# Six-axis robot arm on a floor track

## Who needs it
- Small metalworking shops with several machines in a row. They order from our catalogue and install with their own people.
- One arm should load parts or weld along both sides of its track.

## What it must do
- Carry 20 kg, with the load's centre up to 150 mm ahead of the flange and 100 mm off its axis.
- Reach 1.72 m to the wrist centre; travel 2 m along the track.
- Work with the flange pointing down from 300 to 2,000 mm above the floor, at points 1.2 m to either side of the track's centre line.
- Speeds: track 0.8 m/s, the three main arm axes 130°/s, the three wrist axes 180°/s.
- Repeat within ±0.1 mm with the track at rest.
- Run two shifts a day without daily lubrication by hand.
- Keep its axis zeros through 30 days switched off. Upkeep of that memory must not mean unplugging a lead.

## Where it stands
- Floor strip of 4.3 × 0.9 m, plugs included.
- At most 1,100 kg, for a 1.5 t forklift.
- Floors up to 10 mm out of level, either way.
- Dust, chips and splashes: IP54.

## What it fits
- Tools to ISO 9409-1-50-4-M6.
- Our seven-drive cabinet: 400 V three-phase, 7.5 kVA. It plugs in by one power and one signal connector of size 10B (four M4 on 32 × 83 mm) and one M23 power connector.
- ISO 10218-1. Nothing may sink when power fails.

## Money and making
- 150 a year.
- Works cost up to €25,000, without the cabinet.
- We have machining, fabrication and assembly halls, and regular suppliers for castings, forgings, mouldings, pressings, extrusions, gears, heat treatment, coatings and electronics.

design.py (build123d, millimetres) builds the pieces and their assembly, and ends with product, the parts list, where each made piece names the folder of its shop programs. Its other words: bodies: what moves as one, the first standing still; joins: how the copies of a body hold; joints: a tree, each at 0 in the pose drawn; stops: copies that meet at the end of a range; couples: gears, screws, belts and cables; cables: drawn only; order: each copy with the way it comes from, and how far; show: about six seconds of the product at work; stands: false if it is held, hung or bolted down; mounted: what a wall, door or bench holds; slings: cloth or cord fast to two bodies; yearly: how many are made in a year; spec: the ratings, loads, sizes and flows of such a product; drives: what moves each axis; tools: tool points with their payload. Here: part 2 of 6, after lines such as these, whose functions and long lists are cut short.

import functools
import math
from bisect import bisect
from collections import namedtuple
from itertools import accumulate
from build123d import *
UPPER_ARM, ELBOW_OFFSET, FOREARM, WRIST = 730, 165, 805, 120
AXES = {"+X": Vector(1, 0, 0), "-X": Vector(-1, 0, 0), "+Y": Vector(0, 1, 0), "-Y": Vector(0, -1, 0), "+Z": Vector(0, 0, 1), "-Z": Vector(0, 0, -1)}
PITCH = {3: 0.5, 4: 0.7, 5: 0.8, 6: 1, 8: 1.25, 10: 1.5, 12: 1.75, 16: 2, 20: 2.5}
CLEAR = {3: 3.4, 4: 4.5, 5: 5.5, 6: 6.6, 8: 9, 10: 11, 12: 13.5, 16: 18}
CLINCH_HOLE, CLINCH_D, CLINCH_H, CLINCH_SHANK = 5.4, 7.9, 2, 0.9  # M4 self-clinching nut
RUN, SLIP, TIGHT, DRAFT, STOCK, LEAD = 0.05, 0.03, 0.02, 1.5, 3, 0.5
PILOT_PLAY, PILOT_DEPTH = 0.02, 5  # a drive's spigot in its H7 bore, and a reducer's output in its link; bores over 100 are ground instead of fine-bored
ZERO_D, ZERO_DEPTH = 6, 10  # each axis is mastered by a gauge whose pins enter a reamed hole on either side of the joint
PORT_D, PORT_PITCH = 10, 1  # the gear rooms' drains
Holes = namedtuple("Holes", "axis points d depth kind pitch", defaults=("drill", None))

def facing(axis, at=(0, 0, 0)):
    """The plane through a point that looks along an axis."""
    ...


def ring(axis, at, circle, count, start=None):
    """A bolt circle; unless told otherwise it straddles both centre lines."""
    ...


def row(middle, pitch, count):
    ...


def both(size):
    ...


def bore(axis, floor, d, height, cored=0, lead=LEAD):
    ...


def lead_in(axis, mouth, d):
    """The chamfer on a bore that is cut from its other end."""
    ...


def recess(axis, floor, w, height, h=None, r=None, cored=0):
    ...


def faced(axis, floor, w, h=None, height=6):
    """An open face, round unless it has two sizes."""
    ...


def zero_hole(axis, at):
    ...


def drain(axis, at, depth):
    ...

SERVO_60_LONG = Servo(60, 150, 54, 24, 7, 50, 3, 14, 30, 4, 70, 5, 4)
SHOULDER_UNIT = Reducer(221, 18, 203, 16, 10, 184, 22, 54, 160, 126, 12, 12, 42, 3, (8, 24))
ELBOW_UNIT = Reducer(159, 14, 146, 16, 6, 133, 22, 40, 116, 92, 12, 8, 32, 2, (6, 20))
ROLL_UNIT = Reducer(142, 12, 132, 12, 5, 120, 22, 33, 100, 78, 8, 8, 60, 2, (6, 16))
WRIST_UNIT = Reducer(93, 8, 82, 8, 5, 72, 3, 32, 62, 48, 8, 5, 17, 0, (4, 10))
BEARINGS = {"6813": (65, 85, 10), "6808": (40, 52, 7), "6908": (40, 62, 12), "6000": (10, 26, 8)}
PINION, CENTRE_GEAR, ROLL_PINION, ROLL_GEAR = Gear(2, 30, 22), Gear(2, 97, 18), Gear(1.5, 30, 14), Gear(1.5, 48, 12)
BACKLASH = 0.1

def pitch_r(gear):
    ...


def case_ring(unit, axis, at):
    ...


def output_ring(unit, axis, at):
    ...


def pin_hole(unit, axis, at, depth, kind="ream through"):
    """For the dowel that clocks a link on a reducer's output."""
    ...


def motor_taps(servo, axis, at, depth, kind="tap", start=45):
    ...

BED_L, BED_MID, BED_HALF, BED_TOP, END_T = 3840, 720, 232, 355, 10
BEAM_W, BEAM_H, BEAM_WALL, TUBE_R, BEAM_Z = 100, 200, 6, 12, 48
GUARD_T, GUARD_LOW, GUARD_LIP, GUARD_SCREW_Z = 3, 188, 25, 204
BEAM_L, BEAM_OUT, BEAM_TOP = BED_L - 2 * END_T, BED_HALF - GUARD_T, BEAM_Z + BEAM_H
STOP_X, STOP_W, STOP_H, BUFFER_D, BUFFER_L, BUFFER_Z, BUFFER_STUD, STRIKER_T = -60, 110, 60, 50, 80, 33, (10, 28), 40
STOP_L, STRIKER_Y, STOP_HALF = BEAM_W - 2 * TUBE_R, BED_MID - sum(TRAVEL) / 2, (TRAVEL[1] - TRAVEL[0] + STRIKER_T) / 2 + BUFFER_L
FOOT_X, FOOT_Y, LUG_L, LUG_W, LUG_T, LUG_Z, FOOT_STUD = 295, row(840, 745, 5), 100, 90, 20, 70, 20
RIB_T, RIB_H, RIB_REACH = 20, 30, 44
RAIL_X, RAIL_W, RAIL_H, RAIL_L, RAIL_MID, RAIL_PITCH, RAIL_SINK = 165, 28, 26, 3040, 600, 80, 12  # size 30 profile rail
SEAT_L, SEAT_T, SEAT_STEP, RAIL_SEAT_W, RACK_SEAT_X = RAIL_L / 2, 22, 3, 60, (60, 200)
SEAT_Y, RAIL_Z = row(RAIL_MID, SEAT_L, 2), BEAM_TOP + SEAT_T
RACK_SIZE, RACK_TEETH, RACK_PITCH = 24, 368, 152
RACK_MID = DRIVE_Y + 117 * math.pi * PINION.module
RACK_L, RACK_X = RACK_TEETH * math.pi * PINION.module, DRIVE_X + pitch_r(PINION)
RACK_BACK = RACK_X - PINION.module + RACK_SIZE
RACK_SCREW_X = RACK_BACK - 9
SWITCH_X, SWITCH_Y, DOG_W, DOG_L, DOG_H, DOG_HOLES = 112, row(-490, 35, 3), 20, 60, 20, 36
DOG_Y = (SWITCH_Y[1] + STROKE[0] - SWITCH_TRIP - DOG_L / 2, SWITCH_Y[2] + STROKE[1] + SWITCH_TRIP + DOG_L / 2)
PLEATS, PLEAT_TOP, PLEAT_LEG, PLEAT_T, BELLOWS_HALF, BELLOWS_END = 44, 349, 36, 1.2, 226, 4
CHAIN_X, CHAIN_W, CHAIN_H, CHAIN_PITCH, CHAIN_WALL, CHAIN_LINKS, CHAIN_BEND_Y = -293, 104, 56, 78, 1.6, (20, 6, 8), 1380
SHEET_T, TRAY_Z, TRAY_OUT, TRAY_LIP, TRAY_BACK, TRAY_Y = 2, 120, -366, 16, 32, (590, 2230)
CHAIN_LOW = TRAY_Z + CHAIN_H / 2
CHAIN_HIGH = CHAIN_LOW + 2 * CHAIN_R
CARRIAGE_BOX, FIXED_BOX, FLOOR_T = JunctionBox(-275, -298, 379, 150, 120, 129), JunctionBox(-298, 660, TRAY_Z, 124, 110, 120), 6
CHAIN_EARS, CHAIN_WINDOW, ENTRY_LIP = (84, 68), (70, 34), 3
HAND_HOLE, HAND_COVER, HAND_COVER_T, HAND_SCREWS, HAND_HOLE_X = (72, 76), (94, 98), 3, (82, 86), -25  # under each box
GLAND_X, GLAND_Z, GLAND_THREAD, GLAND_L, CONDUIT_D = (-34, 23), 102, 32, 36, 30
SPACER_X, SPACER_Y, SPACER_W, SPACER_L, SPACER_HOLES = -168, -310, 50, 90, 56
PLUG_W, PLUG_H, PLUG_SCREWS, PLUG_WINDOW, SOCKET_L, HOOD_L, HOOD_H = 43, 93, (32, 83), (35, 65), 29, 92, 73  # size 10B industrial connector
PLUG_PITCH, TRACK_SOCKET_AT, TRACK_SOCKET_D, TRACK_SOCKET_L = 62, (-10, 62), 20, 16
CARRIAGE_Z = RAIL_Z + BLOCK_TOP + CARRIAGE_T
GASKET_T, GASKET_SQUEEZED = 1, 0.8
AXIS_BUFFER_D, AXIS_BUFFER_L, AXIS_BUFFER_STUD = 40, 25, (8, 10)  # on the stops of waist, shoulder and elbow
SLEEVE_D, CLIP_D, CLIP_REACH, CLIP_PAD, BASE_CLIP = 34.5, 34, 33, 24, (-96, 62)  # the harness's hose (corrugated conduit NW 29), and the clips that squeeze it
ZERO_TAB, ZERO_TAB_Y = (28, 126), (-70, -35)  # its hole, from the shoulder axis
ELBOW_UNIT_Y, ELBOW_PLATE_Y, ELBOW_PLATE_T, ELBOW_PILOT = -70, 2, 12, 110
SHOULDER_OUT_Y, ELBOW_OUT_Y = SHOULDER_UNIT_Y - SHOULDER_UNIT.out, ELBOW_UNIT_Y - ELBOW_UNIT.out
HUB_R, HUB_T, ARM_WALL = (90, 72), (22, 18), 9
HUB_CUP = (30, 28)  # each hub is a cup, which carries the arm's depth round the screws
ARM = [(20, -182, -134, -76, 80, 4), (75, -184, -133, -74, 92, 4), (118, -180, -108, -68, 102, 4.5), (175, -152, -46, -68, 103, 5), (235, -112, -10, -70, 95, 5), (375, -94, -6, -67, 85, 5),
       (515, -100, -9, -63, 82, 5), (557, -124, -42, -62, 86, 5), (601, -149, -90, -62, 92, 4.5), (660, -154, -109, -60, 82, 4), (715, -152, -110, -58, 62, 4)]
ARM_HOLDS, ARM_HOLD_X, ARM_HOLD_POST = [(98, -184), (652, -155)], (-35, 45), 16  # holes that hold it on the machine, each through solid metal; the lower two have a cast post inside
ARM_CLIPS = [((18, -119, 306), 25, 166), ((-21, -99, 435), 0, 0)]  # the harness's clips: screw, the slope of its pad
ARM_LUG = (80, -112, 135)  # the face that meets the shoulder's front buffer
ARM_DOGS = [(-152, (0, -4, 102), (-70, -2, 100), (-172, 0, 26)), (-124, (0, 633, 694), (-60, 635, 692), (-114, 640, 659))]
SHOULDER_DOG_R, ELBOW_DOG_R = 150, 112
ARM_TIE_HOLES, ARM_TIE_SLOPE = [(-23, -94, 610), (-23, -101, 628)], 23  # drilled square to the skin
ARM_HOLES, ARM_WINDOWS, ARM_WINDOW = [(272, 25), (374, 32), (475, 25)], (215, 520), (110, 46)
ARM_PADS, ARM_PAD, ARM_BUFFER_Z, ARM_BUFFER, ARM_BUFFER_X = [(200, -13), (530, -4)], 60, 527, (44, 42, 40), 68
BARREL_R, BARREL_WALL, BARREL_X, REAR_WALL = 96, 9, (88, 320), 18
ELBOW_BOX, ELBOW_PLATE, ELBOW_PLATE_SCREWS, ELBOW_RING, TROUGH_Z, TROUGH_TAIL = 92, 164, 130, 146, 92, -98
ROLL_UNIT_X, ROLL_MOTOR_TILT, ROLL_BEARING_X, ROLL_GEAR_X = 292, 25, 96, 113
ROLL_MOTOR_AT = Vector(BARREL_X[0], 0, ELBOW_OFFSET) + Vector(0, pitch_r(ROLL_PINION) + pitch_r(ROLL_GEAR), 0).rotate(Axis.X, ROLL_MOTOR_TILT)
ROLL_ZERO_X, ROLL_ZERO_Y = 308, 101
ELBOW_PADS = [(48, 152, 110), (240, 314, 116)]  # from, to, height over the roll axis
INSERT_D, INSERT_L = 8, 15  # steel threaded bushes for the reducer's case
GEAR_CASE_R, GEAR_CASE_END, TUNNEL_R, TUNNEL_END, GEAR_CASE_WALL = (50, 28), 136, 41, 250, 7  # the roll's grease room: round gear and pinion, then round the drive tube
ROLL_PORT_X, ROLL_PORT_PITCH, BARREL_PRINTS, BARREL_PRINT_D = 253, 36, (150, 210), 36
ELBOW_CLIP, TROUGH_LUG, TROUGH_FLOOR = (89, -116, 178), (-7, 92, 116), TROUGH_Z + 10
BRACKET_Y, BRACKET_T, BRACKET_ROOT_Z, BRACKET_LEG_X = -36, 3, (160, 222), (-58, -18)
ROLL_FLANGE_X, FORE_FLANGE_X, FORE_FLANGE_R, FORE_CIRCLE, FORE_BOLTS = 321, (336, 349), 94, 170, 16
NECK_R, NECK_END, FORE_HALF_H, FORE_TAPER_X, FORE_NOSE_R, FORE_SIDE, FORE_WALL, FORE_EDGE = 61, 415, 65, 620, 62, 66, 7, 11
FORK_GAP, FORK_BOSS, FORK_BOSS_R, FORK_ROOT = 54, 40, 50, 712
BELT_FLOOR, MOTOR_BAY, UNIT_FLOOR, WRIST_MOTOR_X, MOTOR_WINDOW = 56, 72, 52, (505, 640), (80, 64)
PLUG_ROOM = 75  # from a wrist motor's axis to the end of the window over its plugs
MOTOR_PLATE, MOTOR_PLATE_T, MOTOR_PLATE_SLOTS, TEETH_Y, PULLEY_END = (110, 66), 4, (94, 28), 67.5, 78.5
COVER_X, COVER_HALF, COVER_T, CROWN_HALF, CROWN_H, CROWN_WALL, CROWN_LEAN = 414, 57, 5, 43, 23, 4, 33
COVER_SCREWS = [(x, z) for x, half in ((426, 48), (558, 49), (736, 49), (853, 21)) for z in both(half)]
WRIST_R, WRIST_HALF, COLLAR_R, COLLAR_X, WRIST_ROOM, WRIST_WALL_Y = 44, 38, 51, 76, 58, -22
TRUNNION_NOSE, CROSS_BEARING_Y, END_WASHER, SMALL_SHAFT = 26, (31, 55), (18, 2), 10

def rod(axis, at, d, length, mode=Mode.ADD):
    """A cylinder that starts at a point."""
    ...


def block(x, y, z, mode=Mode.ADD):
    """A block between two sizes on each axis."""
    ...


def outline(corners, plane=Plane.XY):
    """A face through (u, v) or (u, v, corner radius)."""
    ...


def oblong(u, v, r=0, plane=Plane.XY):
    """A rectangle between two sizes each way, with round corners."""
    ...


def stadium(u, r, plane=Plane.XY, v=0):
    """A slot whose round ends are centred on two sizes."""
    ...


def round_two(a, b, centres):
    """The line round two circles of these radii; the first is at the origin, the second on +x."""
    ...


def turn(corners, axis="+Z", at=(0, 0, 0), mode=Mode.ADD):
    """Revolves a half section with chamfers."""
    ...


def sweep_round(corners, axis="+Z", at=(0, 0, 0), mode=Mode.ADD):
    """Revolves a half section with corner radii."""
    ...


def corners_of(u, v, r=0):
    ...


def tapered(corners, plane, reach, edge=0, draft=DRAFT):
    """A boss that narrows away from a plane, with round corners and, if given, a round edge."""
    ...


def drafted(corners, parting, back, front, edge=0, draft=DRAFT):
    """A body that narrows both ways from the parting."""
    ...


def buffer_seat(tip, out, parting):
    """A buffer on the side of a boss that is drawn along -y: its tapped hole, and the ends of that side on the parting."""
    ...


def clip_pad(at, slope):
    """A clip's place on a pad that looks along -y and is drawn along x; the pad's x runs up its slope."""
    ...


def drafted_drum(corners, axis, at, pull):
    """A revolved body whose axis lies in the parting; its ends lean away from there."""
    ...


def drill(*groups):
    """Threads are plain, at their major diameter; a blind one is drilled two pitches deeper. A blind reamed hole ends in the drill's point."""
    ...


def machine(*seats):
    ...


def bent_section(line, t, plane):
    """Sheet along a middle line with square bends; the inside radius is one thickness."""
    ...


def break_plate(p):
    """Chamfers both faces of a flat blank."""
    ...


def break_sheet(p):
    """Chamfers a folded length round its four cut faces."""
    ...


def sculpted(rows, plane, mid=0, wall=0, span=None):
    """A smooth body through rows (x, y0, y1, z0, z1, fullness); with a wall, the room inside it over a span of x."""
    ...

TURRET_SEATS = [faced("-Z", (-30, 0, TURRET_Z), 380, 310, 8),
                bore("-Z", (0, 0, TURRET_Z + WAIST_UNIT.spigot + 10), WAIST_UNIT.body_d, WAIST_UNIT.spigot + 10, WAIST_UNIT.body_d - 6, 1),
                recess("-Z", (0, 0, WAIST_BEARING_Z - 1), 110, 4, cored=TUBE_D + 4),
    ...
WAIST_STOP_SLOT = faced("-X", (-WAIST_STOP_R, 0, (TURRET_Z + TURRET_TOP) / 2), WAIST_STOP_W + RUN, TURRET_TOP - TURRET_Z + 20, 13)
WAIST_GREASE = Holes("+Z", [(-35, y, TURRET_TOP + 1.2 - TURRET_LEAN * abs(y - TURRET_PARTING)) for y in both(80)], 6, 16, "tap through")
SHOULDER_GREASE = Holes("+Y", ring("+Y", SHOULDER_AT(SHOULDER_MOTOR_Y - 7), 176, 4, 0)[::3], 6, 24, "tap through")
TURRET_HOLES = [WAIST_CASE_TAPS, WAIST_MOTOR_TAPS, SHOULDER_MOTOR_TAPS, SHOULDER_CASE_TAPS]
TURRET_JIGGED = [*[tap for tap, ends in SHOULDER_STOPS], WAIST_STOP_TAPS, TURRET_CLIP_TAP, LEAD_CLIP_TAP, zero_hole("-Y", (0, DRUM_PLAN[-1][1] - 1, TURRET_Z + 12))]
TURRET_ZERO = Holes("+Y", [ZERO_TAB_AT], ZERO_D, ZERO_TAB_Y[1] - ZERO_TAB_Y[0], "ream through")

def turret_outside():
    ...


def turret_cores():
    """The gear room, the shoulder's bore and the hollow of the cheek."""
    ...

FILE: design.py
def make_turret():
    with BuildPart() as p:
        add(turret_outside())
        for core in turret_cores():
            add(core, mode=Mode.SUBTRACT)
        machine(*TURRET_SEATS, WAIST_STOP_SLOT)
        drill(*TURRET_HOLES, WAIST_GREASE, SHOULDER_GREASE, TURRET_ZERO, *TURRET_JIGGED)
    return p.part


# ================================================================ upper arm: ductile iron, parted on x = 0
ARM_PLANE = Plane((0, 0, 0), x_dir=(0, 0, 1), z_dir=(-1, 0, 0))
ARM_ENDS = list(zip((SHOULDER_UNIT, ELBOW_UNIT), (0, UPPER_ARM), (SHOULDER_OUT_Y, ELBOW_OUT_Y), HUB_R, HUB_T, HUB_CUP))
CUP_MARGIN = 24  # round the screws' circle
ARM_BUFFER_Y = -58
ARM_SEATS = [s for unit, z, y, r, t, cup in ARM_ENDS for s in (
    recess("+Y", (0, y + PILOT_DEPTH, z), unit.body_d + 6, 12), bore("+Y", (0, y, z), unit.out_d, PILOT_DEPTH),
    recess("-Y", (0, y - t - cup, z), 2 * r + 14, 5, cored=unit.out_circle + CUP_MARGIN), recess("-Y", (0, y - t, z), unit.out_circle + CUP_MARGIN, STOCK + 1))]
ARM_SEATS += [recess("+X", (ARM_BUFFER_X, ARM_BUFFER_Y, ARM_BUFFER_Z), 66, 6, 66, 8)]
ARM_BUFFER_TAP = Holes("+X", [(ARM_BUFFER_X, ARM_BUFFER_Y, ARM_BUFFER_Z)], 8, 22, "tap through")
ARM_PAD_TAPS = [Holes("+Y", [(0, y, z)], 16, 40, "tap through") for z, y in ARM_PADS]
ARM_SEATS += [recess("+Y", (0, y, z), ARM_PAD + 10, 4, ARM_PAD + 10, 6) for z, y in ARM_PADS]
ARM_HOLD_HOLES = [Holes("-Y", [(x, y, z) for x in ARM_HOLD_X], 8, 75) for z, y in ARM_HOLDS]
ARM_CLIP_TAPS = [Holes(tuple(clip_pad(at, slope).z_dir), [at], 6, 12, "tap") for at, slope, turn in ARM_CLIPS]
ARM_DRAINS = [drain("-Y", (0, y - t, z), t) for unit, z, y, r, t, cup in ARM_ENDS]
ARM_DRILLED = [g for unit, z, y, r, t, cup in ARM_ENDS for g in (Holes("+Y", output_ring(unit, "+Y", (0, y, z)), CLEAR[unit.out_screw], t), pin_hole(unit, "+Y", (0, y, z), t))]
ARM_DRILLED += [ARM_BUFFER_TAP, *ARM_PAD_TAPS, *ARM_CLIP_TAPS, *ARM_DRAINS, Holes(tuple(AXES["+Y"].rotate(Axis.X, ARM_TIE_SLOPE)), ARM_TIE_HOLES, 6, 2 * ARM_WALL),
                Holes("+Y", [(ZERO_TAB[0], -88, ZERO_TAB[1])], ZERO_D, 36, "ream through"), zero_hole("-X", (-HUB_R[1] - 1, ELBOW_OUT_Y - HUB_T[1] / 2, UPPER_ARM))]


@functools.cache
def upper_arm_outside():
    with BuildPart() as p:
        add(sculpted(ARM, ARM_PLANE))
        for unit, z, y, r, t, cup in ARM_ENDS:
            far, near = y - t - cup - 4.5, y + PILOT_DEPTH + 4.5
            drafted_drum([(0, far), (r, far, 5), (r, near, 3), (0, near)], "+Y", (0, 0, z), "+X")
        for y, *ends in ARM_DOGS:
            loft([oblong(row(y, wide, 2), z, 3, Plane.YZ.offset(x)) for (x, *z), wide in zip(ends, (AXIS_BUFFER_D + 5, AXIS_BUFFER_D + 2, AXIS_BUFFER_D - 4))], ruled=True)
        for z, y in ARM_PADS:
            drafted(corners_of((y - 34, y + 2.5), row(z, ARM_PAD, 2), 4), Plane.YZ, ARM_PAD / 2, ARM_PAD / 2, 3)
        for at, slope, turn in ARM_CLIPS:
            pad = clip_pad(at, slope)
            root = pad.origin + pad.y_dir * at[0] / -pad.y_dir.X
            low, high = (root + pad.x_dir * side for side in both(CLIP_PAD / 2 + 2))
            drafted([(-88, low.Z), (-88, high.Z), (high.Y, high.Z, 2), (low.Y, low.Z, 2)], Plane.YZ, *[max(side * at[0], 0) + CLIP_PAD / 2 for side in both(1)], 1.5)
        for z, y, size, root, reach in ((ARM_BUFFER_Z, ARM_BUFFER_Y, 50, 45, ARM_BUFFER_X + 2), (552, -76, 48, 0, -102), (221, -60, 56, 52, 78), (ARM_LUG[2], ARM_LUG[1], 32, 0, ARM_LUG[0])):  # the buffer's pad and three lugs
            add(tapered(corners_of(row(y, 40, 2), row(z, size, 2), 6), Plane.YZ.offset(root), reach - root, 2))
    return p.part


@functools.cache
def upper_arm_cores():
    """The hollow, whose prints leave the three holes and on the far side two windows, and the cups of the hubs."""
    with BuildPart() as hollow:
        add(sculpted(ARM, ARM_PLANE, 0, ARM_WALL, (88, 655)))
        posts = ARM_HOLD_HOLES[0]
        for at in posts.points:
            extrude(stadium((-ARM_HOLD_POST, 0), ARM_HOLD_POST / 2, Plane(at, x_dir=(0, 0, 1), z_dir=(0, 1, 0))), posts.depth, mode=Mode.SUBTRACT)
        for z, d in ARM_HOLES:
            rod("+Y", (0, -40, z), d, 60)
        for z in ARM_WINDOWS:
            extrude(stadium(row(z, ARM_WINDOW[0] - ARM_WINDOW[1], 2), ARM_WINDOW[1] / 2, Plane((0, -78, 0), x_dir=(0, 0, 1), z_dir=(0, -1, 0))), 105)
    cups = []
    for unit, z, y, r, t, cup in ARM_ENDS:
        inner, floor = (unit.out_circle + CUP_MARGIN) / 2 + 2.5, y - t - STOCK
        with BuildPart() as core:
            sweep_round([(0, floor - cup - 35), (inner, floor - cup - 35), (inner, floor, 2), (0, floor)], "+Y", (0, 0, z))
        cups.append(core.part)
    return hollow.part, *cups


def make_upper_arm():
    with BuildPart() as p:
        add(upper_arm_outside())
        for core in upper_arm_cores():
            add(core, mode=Mode.SUBTRACT)
        machine(*ARM_SEATS)
        drill(*ARM_DRILLED, *ARM_HOLD_HOLES)
    return p.part


# ================================================================ elbow housing: aluminium, parted on y = 0
ROLL_AT = lambda x: (x, 0, ELBOW_OFFSET)
ROLL_BEARING_SEAT = bore("-X", ROLL_AT(BARREL_X[0] + REAR_WALL + 1), BEARINGS["6808"][1], REAR_WALL + 1, 42)  # also for the seal
ELBOW_SEATS = [faced("+X", ROLL_AT(BARREL_X[1]), 2 * BARREL_R + 6),
               recess("+X", ROLL_AT(ROLL_UNIT_X), ROLL_UNIT.flange_d + 4, BARREL_X[1] - ROLL_UNIT_X, cored=ROLL_UNIT.flange_d - 2),
               bore("+X", ROLL_AT(ROLL_UNIT_X - 24), ROLL_UNIT.body_d, 24, ROLL_UNIT.body_d - 6),
               recess("-X", ROLL_MOTOR_AT, 90, 3)._replace(floor=tuple(ROLL_MOTOR_AT)),
               recess("-X", (BARREL_X[0], BRACKET_Y - 15, sum(BRACKET_ROOT_Z) / 2), 44, 3, 78, 11),
               recess("-X", ELBOW_CLIP, CLIP_PAD + 6, STOCK + 1),
               recess("-X", ROLL_AT(BARREL_X[0]), 62, 3, cored=42),
               bore("-X", tuple(ROLL_MOTOR_AT + Vector(REAR_WALL + 1, 0, 0)), SERVO_60_LONG.pilot_d, REAR_WALL + 1),
               ROLL_BEARING_SEAT,
               recess("+Y", (0, ELBOW_PLATE_Y, 0), ELBOW_PLATE + 4, 8, ELBOW_PLATE + 4, 22, 100),
               lead_in("+Y", (0, ELBOW_PLATE_Y, 0), ELBOW_PILOT),
               recess("-Y", (0, ELBOW_UNIT_Y, 0), ELBOW_UNIT.flange_d + 8, 5, cored=ELBOW_UNIT.body_d - 6),
               bore("-Y", (0, ELBOW_UNIT_Y + ELBOW_UNIT.spigot + 2, 0), ELBOW_UNIT.body_d, ELBOW_UNIT.spigot + 2, ELBOW_UNIT.body_d - 6, 1),
               # the motor plate's pilot is cut through the reducer's, in the same clamping
               bore("-Y", (0, ELBOW_PLATE_Y + 1, 0), ELBOW_PILOT, 17, ELBOW_PILOT - 8, 0)]
ROLL_CASE_TAPS = Holes("+X", case_ring(ROLL_UNIT, "+X", ROLL_AT(ROLL_UNIT_X)), ROLL_UNIT.screw, 15, "tap")
ROLL_MOTOR_TAPS = motor_taps(SERVO_60_LONG, "-X", ROLL_MOTOR_AT, 11, start=45 - ROLL_MOTOR_TILT)
BRACKET_TAPS = Holes("-X", [(BARREL_X[0], BRACKET_Y - 20, z) for z in row(sum(BRACKET_ROOT_Z) / 2, 30, 2)], 5, 11, "tap")
BRACKET_FOOT_TAPS = Holes("+Z", [(x, BRACKET_Y - 16, TROUGH_FLOOR) for x in row(sum(BRACKET_LEG_X) / 2, 22, 2)], 5, 11, "tap")
ELBOW_CLIP_TAP = Holes("-X", [ELBOW_CLIP], 6, 12, "tap")
ELBOW_PLATE_TAPS = Holes("+Y", [(x, ELBOW_PLATE_Y, z) for x in both(ELBOW_PLATE_SCREWS / 2) for z in both(ELBOW_PLATE_SCREWS / 2)], 8, 18, "tap")
ELBOW_CASE_TAPS = Holes("-Y", case_ring(ELBOW_UNIT, "-Y", (0, ELBOW_UNIT_Y, 0)), INSERT_D, 18, "tap", PITCH[ELBOW_UNIT.screw])
# The roll's grease goes in behind the gears, and leaves in front of the reducer by the vent or, when it is changed, by the drain under that.
ROLL_NIPPLE = Holes("-X", [(BARREL_X[0], 0, ELBOW_OFFSET + GEAR_CASE_R[0] - 5)], 6, REAR_WALL, "tap through")
ROLL_VENT = Holes("-Y", [(ROLL_PORT_X, 4 - BARREL_R, ELBOW_OFFSET + ROLL_PORT_PITCH / 2)], 6, 10, "tap")
ROLL_DRAIN = Holes("-Y", [(ROLL_PORT_X, 4 - BARREL_R, ELBOW_OFFSET - ROLL_PORT_PITCH / 2)], PORT_D, 10, "tap", PORT_PITCH)
ROLL_PORTS = [ROLL_VENT, ROLL_DRAIN, *[Holes(g.axis, g.points, d, BARREL_R - TUNNEL_R) for g, d in ((ROLL_VENT, 4.5), (ROLL_DRAIN, 8))]]
ELBOW_GREASE = Holes("-X", [(-ELBOW_BOX + 2, -30, z) for z in both(25)], 6, 8, "tap")
ELBOW_SEATS += [recess(g.axis, q, d, high) for g, d, high in ((ROLL_NIPPLE, 14, 3), (ROLL_VENT, 14, 5), (ROLL_DRAIN, 18, 5), (ELBOW_GREASE, 14, 3)) for q in g.points]
ELBOW_HOLES = [ROLL_CASE_TAPS, ROLL_MOTOR_TAPS, BRACKET_TAPS, ELBOW_CLIP_TAP, ELBOW_PLATE_TAPS, ELBOW_CASE_TAPS, ROLL_NIPPLE, ELBOW_GREASE, ELBOW_GREASE._replace(d=4, depth=36, kind="drill")]
ELBOW_STOP_TAP, ELBOW_STOP_SIDE = buffer_seat(Vector(0, ARM_DOGS[1][0], ELBOW_DOG_R), AXES["-X"], 0)
ELBOW_JIGGED = [ELBOW_STOP_TAP, BRACKET_FOOT_TAPS, *ROLL_PORTS, zero_hole("-X", (-ELBOW_BOX + 1, -55, 0)), zero_hole("+Y", (ROLL_ZERO_X, ROLL_ZERO_Y, ELBOW_OFFSET))]
TROUGH_EDGE = [(BARREL_X[0] - 2, ELBOW_OFFSET - 6), (TROUGH_TAIL + 22, TROUGH_Z + 11)]


@functools.cache
def elbow_outside():
    """The barrel is moulded whole to the tail; the core cuts its rear part down to a trough."""
    side = facing("-Y")
    with BuildPart() as p:
        sweep_round([(0, TROUGH_TAIL - 3), (BARREL_R, TROUGH_TAIL), (BARREL_R + 1, BARREL_X[0]), (BARREL_R - 1, BARREL_X[1] + 2), (0, BARREL_X[1] + 5.5)], "+X", ROLL_AT(0))
        for way in (1, -1):  # flat under the trough
            extrude(outline([(0, 40), (way * 120, 40), (way * 120, TROUGH_Z + 3), (0, TROUGH_Z)], Plane.YZ.offset(-120)), 120 + BARREL_X[0] - 2, mode=Mode.SUBTRACT)
        drafted([(-ELBOW_BOX, -ELBOW_BOX + 2, 28), (ELBOW_BOX, -ELBOW_BOX + 2, 28), (ELBOW_BOX + 20, 104, 5), (-ELBOW_BOX, 104, 5)], side, ELBOW_PLATE_Y + 6, -ELBOW_UNIT_Y + STOCK, 2)
        for x0, x1, high in ELBOW_PADS:
            drafted(corners_of((x0, x1), (ELBOW_OFFSET + BARREL_R - 8, ELBOW_OFFSET + high), 3), side, 26, 26, 2.5)
        add(tapered(corners_of((146, 202), (ELBOW_OFFSET - 26, ELBOW_OFFSET + 6), 5), side.offset(-BARREL_R + 6), -11, 2, 10))
        add(tapered(corners_of(row(ROLL_ZERO_X, 20, 2), (ELBOW_OFFSET - 9, ELBOW_OFFSET + 26), 3), side.offset(-BARREL_R + 10), BARREL_R - 10 - ROLL_ZERO_Y, 1.5))
        drafted([(ELBOW_BOX - 4, -6), (ELBOW_BOX + 26, 38), (ELBOW_BOX + 58, 72), (ELBOW_BOX + 58, 100), (ELBOW_BOX - 4, 100)], side, ELBOW_PLATE_Y + 4, 12, 2)  # web under the barrel
        low, high = sorted(ELBOW_STOP_SIDE, key=lambda q: q.Z)  # the boss of the upper stop
        add(tapered(corners_of((low.X, low.X + 48), (low.Z, high.Z), 4), side, AXIS_BUFFER_D / 2 + 4 - ARM_DOGS[1][0], 2))
        x, y, z = ELBOW_CLIP  # the lug for the harness's last clip
        add(tapered(corners_of((x - 5, x + 23), row(z, CLIP_PAD, 2), 4), side, CLIP_PAD / 2 + 2 - y, 2))
        x, y, z = TROUGH_LUG
        add(tapered(corners_of(row(x, 22, 2), row(z, 18, 2), 4), side.offset(22 - y), -22, 2))
    return p.part


def gear_case(grow=0):
    """The outline round the roll's gear and pinion, on the rear wall."""
    (a, b), centres = (r + grow for r in GEAR_CASE_R), pitch_r(ROLL_PINION) + pitch_r(ROLL_GEAR)
    return facing("+X", ROLL_AT(BARREL_X[0] + REAR_WALL)).location * Rot(0, 0, ROLL_MOTOR_TILT) * Face(round_two(a, b, centres))


@functools.cache
def elbow_cores():
    """The trough with the roll's grease room; the dry hollow round that, whose halves are glued round it and lie on two prints."""
    inner, rear, front, spigot = BARREL_R - BARREL_WALL, BARREL_X[0] + REAR_WALL, ROLL_UNIT_X + STOCK, ROLL_UNIT.body_d / 2 - STOCK
    with BuildPart() as trough:
        rod("+X", ROLL_AT(TROUGH_TAIL - 30), 2 * inner, BARREL_X[0] - 2 - TROUGH_TAIL + 30)
        block((-200, 100), both(100), (0, TROUGH_FLOOR), Mode.SUBTRACT)
        (x0, z0), (x1, z1) = TROUGH_EDGE
        high = ELBOW_OFFSET + BARREL_R
        extrude(outline([(x0, z0), (x1, z1), (TROUGH_TAIL - 30, z1), (TROUGH_TAIL - 30, high + 20), (ELBOW_PADS[0][0] - 1, high + 20), (ELBOW_PADS[0][0] - 1, high - 9), (x0, high - 9)], facing("-Y")), BARREL_R + 15, both=True)
        for way in (1, -1):
            block((ELBOW_PADS[0][0] - 2, x0), (way * 27, way * (BARREL_R + 15)), (high - 10, high + 20))
        # the cone at the rear wall stays as the roll bearing's lead-in
        sweep_round([(0, 80), (21, 80), (21, rear - 7), (28, rear), (TUNNEL_R, rear), (TUNNEL_R, TUNNEL_END, 10), (spigot, TUNNEL_END + 14), (spigot, front),
                     (ROLL_UNIT.flange_d / 2 - 1, front), (ROLL_UNIT.flange_d / 2 - 1, BARREL_X[1] + 45), (0, BARREL_X[1] + 45)], "+X", ROLL_AT(0))
        extrude(gear_case(), GEAR_CASE_END - rear, dir=(1, 0, 0))
    with BuildPart() as hollow:
        tunnel, wall = TUNNEL_R + GEAR_CASE_WALL, GEAR_CASE_END + GEAR_CASE_WALL
        sweep_round([(tunnel, rear), (inner, rear, 4), (inner, TUNNEL_END + 12, 8), (spigot + 9, TUNNEL_END + 12, 4), (tunnel, TUNNEL_END - 4, 10)], "+X", ROLL_AT(0))
        extrude(gear_case(GEAR_CASE_WALL), wall - rear, dir=(1, 0, 0), mode=Mode.SUBTRACT)
        block((rear, wall), (35, inner), row(ELBOW_OFFSET, 2 * inner, 2), Mode.SUBTRACT)
        block((ROLL_PORT_X - 11, front), (-inner, 0), row(ELBOW_OFFSET, ROLL_PORT_PITCH + 22, 2), Mode.SUBTRACT)  # metal round the ports
        for x in BARREL_PRINTS:
            rod("-Y", (x, 10 - inner, ELBOW_OFFSET), BARREL_PRINT_D, 50)
    with BuildPart() as well:
        wide = ELBOW_UNIT.body_d / 2 - STOCK
        sweep_round([(0, ELBOW_UNIT_Y - 30), (wide - 0.8, ELBOW_UNIT_Y - 30), (wide, ELBOW_UNIT_Y), (wide + 2, -14, 6), (52, -12), (51, 35), (0, 35)], "+Y")
    return trough.part, hollow.part, well.part


def make_elbow_housing():
    with BuildPart() as p:
        add(elbow_outside())
        for core in elbow_cores():
            add(core, mode=Mode.SUBTRACT)
        machine(*ELBOW_SEATS)
        drill(*ELBOW_HOLES, *ELBOW_JIGGED)
    return p.part


# ================================================================ forearm: aluminium, parted on z = 0
SIDES = {"+Y": 1, "-Y": -1}
PLATE_AT = {"+Y": WRIST_MOTOR_X[1], "-Y": WRIST_MOTOR_X[0]}
MOTOR_BAY_X = (WRIST_MOTOR_X[0] - MOTOR_PLATE[0] / 2 - 8, WRIST_MOTOR_X[1] + MOTOR_PLATE[0] / 2 + 8)
FORE_SEATS = [faced("-X", (FORE_FLANGE_X[0], 0, 0), 2 * FORE_FLANGE_R + 6), bore("-X", (FORE_FLANGE_X[0] + 5, 0, 0), ROLL_UNIT.out_d, 5, ROLL_UNIT.out_d - 4)]
FLANGE_BACK, FLANGE_BACK_H = (2 * FORE_FLANGE_R + 2, FORE_CIRCLE - 18), 6  # the ring that the bolts bear on

FORE_SEATS += [s for axis, y in SIDES.items() for s in (
    faced(axis, (635, y * FORE_SIDE, 0), 490, 140),
    recess(axis, (sum(MOTOR_BAY_X) / 2, y * BELT_FLOOR, 0), MOTOR_BAY_X[1] - MOTOR_BAY_X[0], FORE_SIDE - BELT_FLOOR, MOTOR_BAY, 9),
    recess(axis, (FOREARM, y * UNIT_FLOOR, 0), WRIST_UNIT.flange_d + 1, FORE_SIDE - UNIT_FLOOR, cored=WRIST_UNIT.body_d - 6),
    bore(axis, (FOREARM, y * (FORK_BOSS - 2), 0), WRIST_UNIT.body_d, UNIT_FLOOR - FORK_BOSS + 2, WRIST_UNIT.body_d - 6))]
FORK_TAPS = {a: Holes(a, case_ring(WRIST_UNIT, a, (FOREARM, y * UNIT_FLOOR, 0)), WRIST_UNIT.screw, UNIT_FLOOR - FORK_BOSS + 2, "tap through") for a, y in SIDES.items()}
COVER_TAPS = {a: Holes(a, [(x, y * FORE_SIDE, z) for x, z in COVER_SCREWS], 4, 8, "tap") for a, y in SIDES.items()}
MOTOR_PLATE_TAPS = {a: Holes(a, [(x, y * BELT_FLOOR, z) for x in row(PLATE_AT[a], MOTOR_PLATE_SLOTS[0], 2) for z in both(MOTOR_PLATE_SLOTS[1] / 2)], 4, 10, "tap through") for a, y in SIDES.items()}
FORE_BOLT_AT = lambda x: ring("+X", (x, 0, 0), FORE_CIRCLE, FORE_BOLTS)
FORE_PIN = Holes("-X", [(FORE_FLANGE_X[0], 0, -FORE_CIRCLE / 2)], ROLL_UNIT.pin[0], ROLL_UNIT.pin[1] / 2 + 0.5, "ream")  # clocks it on the roll flange; both holes are blind and shut the pin in
FORE_ZERO = zero_hole("-Z", (FOREARM, (FORK_BOSS + FORK_GAP) / 2, -FORK_BOSS_R - 1))
FORE_HOLES = [Holes("-X", FORE_BOLT_AT(FORE_FLANGE_X[0]), CLEAR[8], FORE_FLANGE_X[1] - FORE_FLANGE_X[0] + STOCK), FORE_PIN, *FORK_TAPS.values(), *COVER_TAPS.values(), *MOTOR_PLATE_TAPS.values()]


def fore_section(x, half_w, half_h, r):
    """Round-cornered, and drafted on both sides from the parting."""
    lean = half_h * math.tan(math.radians(DRAFT))
    return outline([(half_w + lean, 0), (half_w, half_h, r), (-half_w, half_h, r), (-half_w - lean, 0), (-half_w, -half_h, r), (half_w, -half_h, r)], Plane.YZ.offset(x))


@functools.cache
def forearm_outside():
    wide = FORE_SIDE + 1.5
    with BuildPart() as p:
        extrude(fore_section(NECK_END, wide, FORE_HALF_H, FORE_EDGE), 500, dir=(1, 0, 0))
        with BuildSketch(Plane.XZ):  # it tapers to a round nose
            with BuildLine():
                start, high = 2 * FORE_TAPER_X - FOREARM, 2 * FORE_HALF_H - FORE_NOSE_R
                Polyline((FOREARM, FORE_NOSE_R), (start, high), (0, high), (0, -high), (start, -high), (FOREARM, -FORE_NOSE_R))
                ThreePointArc((FOREARM, -FORE_NOSE_R), (FOREARM + FORE_NOSE_R, 0), (FOREARM, FORE_NOSE_R))
            make_face()
        extrude(amount=wide + 5, both=True, mode=Mode.INTERSECT)
        loft([fore_section(x, w, h, r) for x, w, h, r in ((FORE_FLANGE_X[1] - 4, NECK_R - 2, NECK_R, 52), (NECK_END - 35, NECK_R, NECK_R + 1, 34), (NECK_END, wide, FORE_HALF_H, FORE_EDGE))])
        drafted_drum([(0, FORE_FLANGE_X[0] - 4.5), (FORE_FLANGE_R, FORE_FLANGE_X[0] - 4.5), (FORE_FLANGE_R, FORE_FLANGE_X[1] + 4.5), (0, FORE_FLANGE_X[1] + 4.5)], "+X", (0, 0, 0), "+Z")
    return p.part


@functools.cache
def forearm_cores():
    """The motor room with its four windows, and the gap of the fork with its bores."""
    with BuildPart() as room:
        rod("+X", (FORE_FLANGE_X[0] - 35, 0, 0), ROLL_UNIT.out_d - 4, 75)
        inner = NECK_R - FORE_WALL - 2
        loft([oblong(both(w), both(h), r, Plane.YZ.offset(x)) for x, w, h, r in (
            (FORE_FLANGE_X[1] + 6, inner - 1, inner, 46), (NECK_END - 5, BELT_FLOOR - 7, FORE_HALF_H - FORE_WALL - 1, 14), (FORK_ROOT - FORE_WALL, BELT_FLOOR - 7, FORE_NOSE_R - FORE_WALL, 14))], ruled=True)
        for x in WRIST_MOTOR_X:
            extrude(oblong(row(x, MOTOR_WINDOW[0], 2), both(MOTOR_WINDOW[1] / 2), 4, Plane.XZ), FORE_SIDE + 25, both=True)
        for x, way in zip(WRIST_MOTOR_X, (1, -1)):  # over each motor's tail its window runs on toward the other motor, for the plugs
            extrude(oblong(sorted((x, x + way * PLUG_ROOM)), both(MOTOR_WINDOW[1] / 2), 4, Plane.XZ), FORE_SIDE + 25, dir=(0, way, 0))
    with BuildPart() as fork:
        extrude(oblong((FORK_ROOT, FOREARM + 100), both(FORK_GAP), 10), FORE_HALF_H + 15, both=True)
        for axis, y in SIDES.items():
            sweep_round([(0, FORK_BOSS), (FORK_BOSS_R, FORK_BOSS, 2), (FORK_BOSS_R + 1, FORK_GAP + 1), (0, FORK_GAP + 1)], axis, (FOREARM, 0, 0), Mode.SUBTRACT)
        rod("+Y", (FOREARM, -FORE_SIDE - 25, 0), WRIST_UNIT.body_d - 6, 2 * FORE_SIDE + 50)
    return room.part, fork.part


def make_forearm():
    with BuildPart() as p:
        add(forearm_outside())
        add(list(forearm_cores()), mode=Mode.SUBTRACT)
        machine(*FORE_SEATS)
        turn([(FLANGE_BACK[1] / 2, 0), (FLANGE_BACK[0] / 2, 0), (FLANGE_BACK[0] / 2, FLANGE_BACK_H), (FLANGE_BACK[1] / 2, FLANGE_BACK_H)], "+X", (FORE_FLANGE_X[1], 0, 0), Mode.SUBTRACT)
        drill(*FORE_HOLES, FORE_ZERO)
    return p.part


# ================================================================ forearm cover: aluminium; z = 0 is its seat
COVER_STOCK = 2
COVER_SEATS = [faced("-Z", (640, 0, 0), 470, 126, 4), *[recess("+Z", (x, y, COVER_T - 0.5), 8.5, 3) for x, y in COVER_SCREWS]]
COVER_HOLES = [Holes("+Z", [(x, y, COVER_T - 0.5) for x, y in COVER_SCREWS], CLEAR[4], COVER_T - 0.5)]


def cover_outline(start, half, r, z):
    """Round about the wrist axis, square with round corners at the neck."""
    with BuildSketch(Plane.XY.offset(z), mode=Mode.PRIVATE) as s:
        with BuildLine():
            FilletPolyline((FOREARM, half), (start, half), (start, -half), (FOREARM, -half), radius=r)
            ThreePointArc((FOREARM, -half), (FOREARM + half, 0), (FOREARM, half))
        make_face()
    face = s.sketch.face()
    return face if face.normal_at().Z > 0 else -face


def crown(inset, low, high):
    lean = math.tan(math.radians(CROWN_LEAN))
    step = lambda z: inset + (z - COVER_T) * lean
    solid = Solid.make_loft([cover_outline(COVER_X + 6 + step(z), CROWN_HALF - step(z), 32 - step(z), z).outer_wire() for z in (low, high)], ruled=True)
    return solid.fillet(8 - inset, solid.edges().group_by(Axis.Z)[-1])


@functools.cache
def cover_outside():
    with BuildPart() as p:
        extrude(cover_outline(COVER_X, COVER_HALF, 8, -COVER_STOCK), COVER_T + COVER_STOCK, taper=2 * DRAFT)
        fillet(p.edges().group_by(Axis.Z)[-1], 2)
        add(crown(0, COVER_T - 1, CROWN_H))
    return p.part


@functools.cache
def cover_core():
    """The room for the belt, on a print that lies under the parting."""
    with BuildPart() as p:
        add(crown(CROWN_WALL + 0.8, -COVER_STOCK - 1, CROWN_H - CROWN_WALL))
        extrude(cover_outline(COVER_X + 3, CROWN_HALF + 5, 30, -COVER_STOCK), -14, taper=5)
    return p.part


def make_forearm_cover():
    with BuildPart() as p:
        add(cover_outside())
        add(cover_core(), mode=Mode.SUBTRACT)
        machine(*COVER_SEATS)
        drill(*COVER_HOLES)
    return p.part


def make_cover_gasket():
    with BuildPart() as p:
        extrude(cover_outline(COVER_X + 1, COVER_HALF - 1, 8, 0), GASKET_T)
        extrude(cover_outline(COVER_X + 20, CROWN_HALF, 20, 0), GASKET_T, mode=Mode.SUBTRACT)
        rod("+Z", (FOREARM, 0, 0), WRIST_UNIT.flange_d + 1, GASKET_T, Mode.SUBTRACT)
        drill(Holes("+Z", [(x, y, GASKET_T) for x, y in COVER_SCREWS], CLEAR[4], GASKET_T))
    return p.part


# ================================================================ wrist housing: aluminium, parted on z = 0; x points to the tool
PITCH_OUT_Y = -UNIT_FLOOR - WRIST_UNIT.flange_t + WRIST_UNIT.out
WRIST_SEATS = [faced("+X", (COLLAR_X, 0, 0), 2 * COLLAR_R + 6), bore("+X", (COLLAR_X - 5, 0, 0), WRIST_UNIT.body_d, 5, 38),
               recess("+Y", (0, WRIST_HALF, 0), 2 * FORK_BOSS_R + 6, 5, cored=WRIST_ROOM - 6), recess("-Y", (0, -WRIST_HALF, 0), 2 * FORK_BOSS_R + 6, 5, cored=26),
               bore("+Y", (0, TRUNNION_NOSE, 0), BEARINGS["6908"][1] - TIGHT, WRIST_HALF - TRUNNION_NOSE, WRIST_ROOM - 6),
               recess("+Y", (0, WRIST_WALL_Y, 0), WRIST_ROOM, TRUNNION_NOSE - WRIST_WALL_Y, cored=WRIST_ROOM - 6),
               recess("-Y", (0, PITCH_OUT_Y - 3, 0), WRIST_UNIT.body_d + 2, WRIST_HALF + PITCH_OUT_Y - 3, cored=26),
               bore("-Y", (0, PITCH_OUT_Y, 0), WRIST_UNIT.out_d, 3, 26)]
TOOL_CASE_TAPS = Holes("+X", case_ring(WRIST_UNIT, "+X", (COLLAR_X, 0, 0)), WRIST_UNIT.screw, 13, "tap")
WRIST_HOLES = [TOOL_CASE_TAPS, Holes("-Y", output_ring(WRIST_UNIT, "-Y", (0, PITCH_OUT_Y, 0)), CLEAR[WRIST_UNIT.out_screw], WRIST_WALL_Y - PITCH_OUT_Y),
               pin_hole(WRIST_UNIT, "-Y", (0, PITCH_OUT_Y, 0), WRIST_WALL_Y - PITCH_OUT_Y)]
WRIST_GREASE = [Holes("-X", [(-WRIST_R, 0, 0)], 6, WRIST_R - WRIST_ROOM / 2 + 1, "tap through"), Holes("-Z", [(44, 0, -35)], 6, 18, "tap through")]  # nipple and vent of the mitre gears' room
WRIST_JIGGED = [*WRIST_GREASE, zero_hole("-Z", (0, 16, -WRIST_R - 1)), zero_hole("-Y", (COLLAR_X - 10, -COLLAR_R - 1, 0))]  # the tool axis's gauge also enters the flange's dowel hole


@functools.cache
def wrist_outside():
    with BuildPart() as p:
        drafted_drum([(0, -WRIST_HALF - 3.5), (WRIST_R, -WRIST_HALF - 3.5, 4), (WRIST_R, WRIST_HALF + 3.5, 4), (0, WRIST_HALF + 3.5)], "+Y", (0, 0, 0), "+Z")
        drafted_drum([(0, 10), (33, 10), (35, 53, 4), (COLLAR_R, 57, 3), (COLLAR_R, COLLAR_X + 3.5), (0, COLLAR_X + 3.5)], "+X", (0, 0, 0), "+Z")
    return p.part


@functools.cache
def wrist_core():
    with BuildPart() as p:
        sweep_round([(0, -WRIST_HALF - 22), (13, -WRIST_HALF - 22), (13, WRIST_WALL_Y + 2), (WRIST_ROOM / 2 - 3, WRIST_WALL_Y + 2, 3), (WRIST_ROOM / 2 - 3, WRIST_HALF + 25), (0, WRIST_HALF + 25)], "+Y")
        rod("+X", (10, 0, 0), 38, COLLAR_X + 15)
    return p.part


def make_wrist_housing():
    with BuildPart() as p:
        add(wrist_outside())
        add(wrist_core(), mode=Mode.SUBTRACT)
        machine(*WRIST_SEATS)
        drill(*WRIST_HOLES, *WRIST_JIGGED)
    return p.part


# ================================================================ bed: a weldment of tubes and bars; y along the track
GUARD_SCREWS_Y = row(0, 520, 8)
TRAY_SCREWS_Y, TRAY_SCREW_Z = row(sum(TRAY_Y) / 2 + 60, 450, 4), TRAY_Z + 20
BEAM_TAPS = Holes("-X", [(-BEAM_W / 2, y, GUARD_SCREW_Z - BEAM_Z) for y in GUARD_SCREWS_Y] + [(-BEAM_W / 2, y - BED_MID, TRAY_SCREW_Z - BEAM_Z) for y in TRAY_SCREWS_Y], 6, BEAM_WALL, "tap through")
CROSS_L = 2 * (BEAM_OUT - BEAM_W)
VENT = 8


def tube(w, h, length, plane):
    extrude(oblong(both(w / 2), both(h / 2), TUBE_R, plane), length / 2, both=True)
    extrude(oblong(both(w / 2 - BEAM_WALL), both(h / 2 - BEAM_WALL), TUBE_R - BEAM_WALL, plane), length / 2, both=True, mode=Mode.SUBTRACT)


def make_bed_beam():
    with BuildPart() as p:
        tube(BEAM_W, BEAM_H, BEAM_L, Plane.XZ.shift_origin((0, 0, BEAM_H / 2)))
        drill(BEAM_TAPS)
    return p.part


CROSS_VENT = Holes("-Z", [(0, 0, 0)], VENT, BEAM_WALL)


def make_cross_member():
    with BuildPart() as p:
        tube(BEAM_W, BEAM_H, CROSS_L, Plane.YZ.shift_origin((0, 0, BEAM_H / 2)))
        drill(CROSS_VENT)
    return p.part


BELLOWS_SCREWS_X, BELLOWS_SCREW_Z = row(0, 170, 3), 305
STRIP_L, STRIP_Y, STRIP_HEEL, STRIP_T = 400, (-17, 8), -11, 6
END_HOLES = Holes("+Z", [(x, BELLOWS_SCREW_Z, END_T) for x in BELLOWS_SCREWS_X], CLEAR[5], END_T)


STRIP_TAPS = Holes("+Z", [(x, 0, STRIP_T) for x in BELLOWS_SCREWS_X], 5, STRIP_T, "tap through")


def make_clamping_strip():  # holds the pleated cover's end frame to the end plate
    with BuildPart() as p:
        block(both(STRIP_L / 2), STRIP_Y, (0, STRIP_T + BELLOWS_END))
        block(both(STRIP_L / 2), (STRIP_HEEL, STRIP_Y[1]), (STRIP_T, STRIP_T + BELLOWS_END), Mode.SUBTRACT)
        drill(STRIP_TAPS)
    return p.part


def end_plate_blank():
    return oblong(both(BED_HALF), (BEAM_Z - 8, BED_TOP), 3)


def make_end_plate():
    with BuildPart() as p:
        extrude(end_plate_blank(), END_T)
        break_plate(p)
        drill(END_HOLES)
    return p.part


LUG_TAP = Holes("+Z", [(FOOT_X - BEAM_OUT, 0, LUG_T)], FOOT_STUD, LUG_T, "tap through")


def make_foot_lug():
    with BuildPart() as p:
        extrude(outline([(0, -LUG_W / 2), (LUG_L, -LUG_W / 2, 12), (LUG_L, LUG_W / 2, 12), (0, LUG_W / 2)]), LUG_T)
        drill(LUG_TAP)
    return p.part


def make_foot_rib():  # carries the lug's moment under the beam to both its side walls; x = 0 is the beam's outer wall
    low, inner = BEAM_Z - RIB_H, 8 - BEAM_W
    with BuildPart() as p:
        extrude(outline([(0, BEAM_Z), (0, LUG_Z), (RIB_REACH, LUG_Z), (RIB_REACH, LUG_Z - 20), (8, low), (-20, low), (inner, low + 14), (inner, BEAM_Z)]), RIB_T)
    return p.part


RAIL_SCREWS_Y = row(0, RAIL_PITCH, round(RAIL_L / RAIL_PITCH))
SEAT_TAPS = lambda x: Holes("+Z", [(x, y, SEAT_T) for y in row(0, RAIL_PITCH, len(RAIL_SCREWS_Y) // 2)], 8, SEAT_T, "tap through")
RACK_TAPS = Holes("+Z", [(RACK_SCREW_X, y, SEAT_T) for y in row(0, RACK_PITCH, round(SEAT_L / RACK_PITCH))], 6, SEAT_T, "tap through")
DOG_TAPS = Holes("+Z", [(SWITCH_X, y, SEAT_T + SEAT_STEP) for dog, seat in zip(DOG_Y, SEAT_Y) for y in row(dog - seat, DOG_HOLES, 2)], 6, SEAT_T + SEAT_STEP, "tap through")
RAIL_SHOULDER = RAIL_X - RAIL_W / 2
RAIL_SEAT_X = (RAIL_X - RAIL_SEAT_W / 2, RAIL_X + RAIL_SEAT_W / 2)


def make_rail_seat():  # two lengths a side, butted and milled as one on the welded bed
    with BuildPart() as p:
        block(RAIL_SEAT_X, both(SEAT_L / 2), (0, SEAT_T + SEAT_STEP))
        block((RAIL_SHOULDER, RAIL_SEAT_X[1]), both(SEAT_L / 2), (SEAT_T, SEAT_T + SEAT_STEP), Mode.SUBTRACT)
        drill(SEAT_TAPS(RAIL_X))
    return p.part


def make_rack_seat():  # its shoulder lines up both rail and rack
    with BuildPart() as p:
        block(RACK_SEAT_X, both(SEAT_L / 2), (0, SEAT_T + SEAT_STEP))
        for x in ((RACK_SEAT_X[0], RACK_BACK), (RAIL_SHOULDER, RACK_SEAT_X[1])):
            block(x, both(SEAT_L / 2), (SEAT_T, SEAT_T + SEAT_STEP), Mode.SUBTRACT)
        drill(SEAT_TAPS(RAIL_X), RACK_TAPS, DOG_TAPS)
    return p.part


RACK_SCREWS_Y = [y for y in row(RAIL_MID, RACK_PITCH, 2 * len(RACK_TAPS.points)) if abs(y - RACK_MID) < RACK_L / 2 - 15]
RACK_HOLES = [Holes("+Z", [(RACK_SCREW_X - RACK_X, y - RACK_MID, RACK_SIZE) for y in RACK_SCREWS_Y], CLEAR[6], RACK_SIZE)]


def make_rack():  # x = 0 is its pitch line; a gap lies on y = 0
    m, lean = PINION.module, math.tan(math.radians(20))
    half = lambda depth: (math.pi * m / 2 + BACKLASH) / 2 - depth * lean
    gaps = [(x, y + side * half(x)) for y in row(0, math.pi * m, RACK_TEETH - 1) for x, side in ((-m, -1), (1.25 * m, -1), (1.25 * m, 1), (-m, 1))]
    with BuildPart() as p:
        extrude(outline([(-m, -RACK_L / 2), *gaps, (-m, RACK_L / 2), (RACK_SIZE - m, RACK_L / 2), (RACK_SIZE - m, -RACK_L / 2)]), RACK_SIZE)
        drill(*RACK_HOLES)
    return p.part


DOG_DRILLED = [Holes("+Z", [(0, y, DOG_H) for y in both(DOG_HOLES / 2)], d, depth, kind) for d, depth, kind in ((CLEAR[6], DOG_H, "drill"), (11, 7, "counterbore"))]


def make_switch_dog():
    with BuildPart() as p:
        block(both(DOG_W / 2), both(DOG_L / 2), (0, DOG_H))
        drill(*DOG_DRILLED)
    return p.part


STOP_TAPS = Holes("-Y", [(x, 0, BUFFER_Z) for x in both(STOP_W / 4)], BUFFER_STUD[0], BUFFER_STUD[1] + 2, "tap")


def make_stop_block():  # it spans a cross member, whose side walls take the knock
    with BuildPart() as p:
        block(both(STOP_W / 2), (0, STOP_L), (0, STOP_H))
        drill(STOP_TAPS)
    return p.part


GUARD_LINE = [(-GUARD_T / 2, GUARD_LOW), (-GUARD_T / 2, BED_TOP - GUARD_T / 2), (GUARD_LIP - GUARD_T, BED_TOP - GUARD_T / 2)]
GUARD_L = BEAM_L - 2
GUARD_HOLES = Holes("-X", [(-GUARD_T, y, GUARD_SCREW_Z) for y in GUARD_SCREWS_Y], CLEAR[6] + 0.9, GUARD_T)


def make_side_guard():
    with BuildPart() as p:
        extrude(bent_section(GUARD_LINE, GUARD_T, Plane.XZ), GUARD_L / 2, both=True)
        break_sheet(p)
        drill(GUARD_HOLES)
    return p.part


def hand_outline(size, r, x=0, y=0, z=0):
    return oblong(row(x, size[0], 2), row(y, size[1], 2), r, Plane.XY.offset(z))


def hand_taps(x):
    return Holes("-Z", [(x + u, v, 0) for u in both(HAND_SCREWS[0] / 2) for v in both(HAND_SCREWS[1] / 2)], 4, FLOOR_T, "tap through")


def make_box_cover():
    with BuildPart() as p:
        extrude(hand_outline(HAND_COVER, 5), HAND_COVER_T)
        drill(hand_taps(0)._replace(d=CLEAR[4], depth=HAND_COVER_T, kind="drill"))
    return p.part


def make_box_gasket():
    with BuildPart() as p:
        extrude(hand_outline(HAND_COVER, 5), GASKET_T)
        extrude(hand_outline(HAND_HOLE, 8), GASKET_T, mode=Mode.SUBTRACT)
        drill(hand_taps(0)._replace(d=CLEAR[4], depth=GASKET_T, kind="drill"))
    return p.part


FLOOR_TAPS = Holes("-Z", [(x, y, 0) for x in both(55) for y in both(30)], 5, FLOOR_T, "tap through")
TRAY_OPENING = [size + 4 for size in HAND_COVER]
TRAY_LINE = [(TRAY_OUT + SHEET_T / 2, TRAY_Z + TRAY_LIP), (TRAY_OUT + SHEET_T / 2, TRAY_Z - SHEET_T / 2), (-BEAM_OUT - SHEET_T / 2, TRAY_Z - SHEET_T / 2), (-BEAM_OUT - SHEET_T / 2, TRAY_Z + TRAY_BACK)]
TRAY_HOLES = [Holes("-X", [(-BEAM_OUT - SHEET_T, y, TRAY_SCREW_Z) for y in TRAY_SCREWS_Y], CLEAR[6] + 0.9, SHEET_T),
              Holes("+Z", [(FIXED_BOX.x + x, FIXED_BOX.y + y, TRAY_Z) for x, y, z in FLOOR_TAPS.points], CLEAR[5] + 0.5, SHEET_T)]


def make_chain_tray():
    with BuildPart() as p:
        extrude(bent_section(TRAY_LINE, SHEET_T, Plane.XZ.offset(-TRAY_Y[1])), TRAY_Y[1] - TRAY_Y[0], dir=(0, -1, 0))
        break_sheet(p)
        extrude(hand_outline(TRAY_OPENING, 7, *FIXED_BOX[:3]), -SHEET_T, mode=Mode.SUBTRACT)
        drill(*TRAY_HOLES)
    return p.part


def chain_holes(box, z):
    ears = [(CHAIN_X - box.x + x, box.l / 2, z - box.z + dz) for x in both(CHAIN_EARS[0] / 2) for dz in (CHAIN_EARS[1] / 2 + 6, -CHAIN_EARS[1] / 2 - 6) if z + dz > box.z + 12]
    return Holes("+Y", ears, CLINCH_HOLE, SHEET_T)


def chain_window(box, chain_z):
    """The middle of the opening for the chain's cables, in the box's wall on +y."""
    return CHAIN_X - box.x, box.l / 2, max(chain_z - box.z, FLOOR_T + ENTRY_LIP + CHAIN_WINDOW[1] / 2)


FIXED_PLUG_Z = row(FIXED_BOX.h / 2 + 2, PLUG_PITCH, 2)
TRACK_SOCKET_HOLE = Holes("-X", [(-FIXED_BOX.w / 2, *TRACK_SOCKET_AT)], TRACK_SOCKET_D + 0.5, SHEET_T)
CARRIAGE_CHAIN_NUTS, FIXED_CHAIN_NUTS = chain_holes(CARRIAGE_BOX, CHAIN_HIGH), chain_holes(FIXED_BOX, CHAIN_LOW)
FIXED_PLUG_NUTS = Holes("-Y", [(x, -FIXED_BOX.l / 2, z + dz) for z in FIXED_PLUG_Z for x in both(PLUG_SCREWS[1] / 2) for dz in both(PLUG_SCREWS[0] / 2)], CLINCH_HOLE, SHEET_T)
FIXED_EARTH = Holes("+Z", [(19, -11, FIXED_BOX.h)], CLEAR[6], SHEET_T)
CARRIAGE_EARTH = Holes("+Y", [(52, CARRIAGE_BOX.l / 2, 100)], CLEAR[6], SHEET_T)
GLANDS_AT = [(GLAND_X[0], GLAND_Z - 4), (GLAND_X[1], GLAND_Z - 4), (GLAND_X[0] + 10, 38)]
GROMMET_HOLE = Holes("+X", [(CARRIAGE_BOX.w / 2, -10, 60)], 28, SHEET_T)


# Each box is three walls, a lid with the fourth, and a floor. All their seams are TIG-welded tight and ground flush before it is coated.
def box_plan(box, reach=0):
    """Round where the walls are folded; a floor may run on to some x."""
    x, y, r = (-box.w / 2, reach or box.w / 2), both(box.l / 2), 2 * SHEET_T
    return outline([(x[0], y[0], r), (x[1], y[0], r), (x[1], y[1], r)[:3 if reach else 2], (x[0], y[1])])


def box_walls(box):
    """A U, whose open ends are rounded to lie in the lid's bend."""
    t, (x, y), high = SHEET_T, (box.w / 2, box.l / 2), box.h - SHEET_T
    extrude(bent_section([(t / 2 - x, y), (t / 2 - x, t / 2 - y), (x - t / 2, t / 2 - y), (x - t / 2, y)], t, Plane.XY.offset(FLOOR_T)), box.h)
    extrude(outline([(-box.l, 0), (y - t, 0), (y - t, high, t), (-box.l, high)], Plane.YZ), box.w, both=True, mode=Mode.INTERSECT)


def box_lid(box, chain_z):
    """The top, folded down into the wall that the chain ends on."""
    t, (x, y, z) = SHEET_T, chain_window(box, chain_z)
    extrude(bent_section([(-y, box.h - t / 2), (y - t / 2, box.h - t / 2), (y - t / 2, FLOOR_T)], t, Plane.YZ), box.w / 2, both=True)
    extrude(box_plan(box), box.h, mode=Mode.INTERSECT)
    extrude(oblong(row(x, CHAIN_WINDOW[0], 2), row(z, CHAIN_WINDOW[1], 2), 5, Plane.XZ), y, dir=(0, 1, 0), mode=Mode.SUBTRACT)


def box_floor(box, hand_x, reach=0):
    extrude(box_plan(box, reach), FLOOR_T)
    extrude(hand_outline(HAND_HOLE, 8, hand_x), FLOOR_T, mode=Mode.SUBTRACT)
    drill(hand_taps(hand_x))


def make_carriage_box():
    with BuildPart() as p:
        box_walls(CARRIAGE_BOX)
        drill(Holes("-Y", [(x, -CARRIAGE_BOX.l / 2, z) for x, z in GLANDS_AT], GLAND_THREAD + 0.5, SHEET_T), GROMMET_HOLE)
    return p.part


def make_carriage_box_lid():
    with BuildPart() as p:
        box_lid(CARRIAGE_BOX, CHAIN_HIGH)
        drill(CARRIAGE_CHAIN_NUTS, CARRIAGE_EARTH)
    return p.part


def make_fixed_box():
    with BuildPart() as p:
        box_walls(FIXED_BOX)
        for z in FIXED_PLUG_Z:
            extrude(oblong(both(PLUG_WINDOW[1] / 2), row(z, PLUG_WINDOW[0], 2), 3, Plane.XZ), FIXED_BOX.l, dir=(0, -1, 0), mode=Mode.SUBTRACT)
        drill(FIXED_PLUG_NUTS, TRACK_SOCKET_HOLE)
    return p.part


def make_fixed_box_lid():
    with BuildPart() as p:
        box_lid(FIXED_BOX, CHAIN_LOW)
        drill(FIXED_CHAIN_NUTS, FIXED_EARTH)
    return p.part


def make_box_floor():
    with BuildPart() as p:
        box_floor(FIXED_BOX, 0)
        drill(FLOOR_TAPS)
    return p.part


# ================================================================ carriage (z = 0 is the top of its plate) and riser
SPACER_AT = [(SPACER_X, y) for y in row(SPACER_Y, SPACER_HOLES, 2)]
SPACER_H = CARRIAGE_BOX.z - CARRIAGE_Z
ARM_PLATE_HOLES = Holes("+Z", [(x - CARRIAGE_BOX.x, y - CARRIAGE_BOX.y, FLOOR_T) for x, y in SPACER_AT], CLEAR[8], FLOOR_T)
SPACER_DRILLED = Holes("+Z", [(0, y, SPACER_H) for y in both(SPACER_HOLES / 2)], CLEAR[8], SPACER_H)


def make_chain_arm():  # the floor of the carriage box
    with BuildPart() as p:
        box_floor(CARRIAGE_BOX, HAND_HOLE_X, SPACER_X + SPACER_W / 2 - CARRIAGE_BOX.x)
        drill(ARM_PLATE_HOLES)
    return p.part
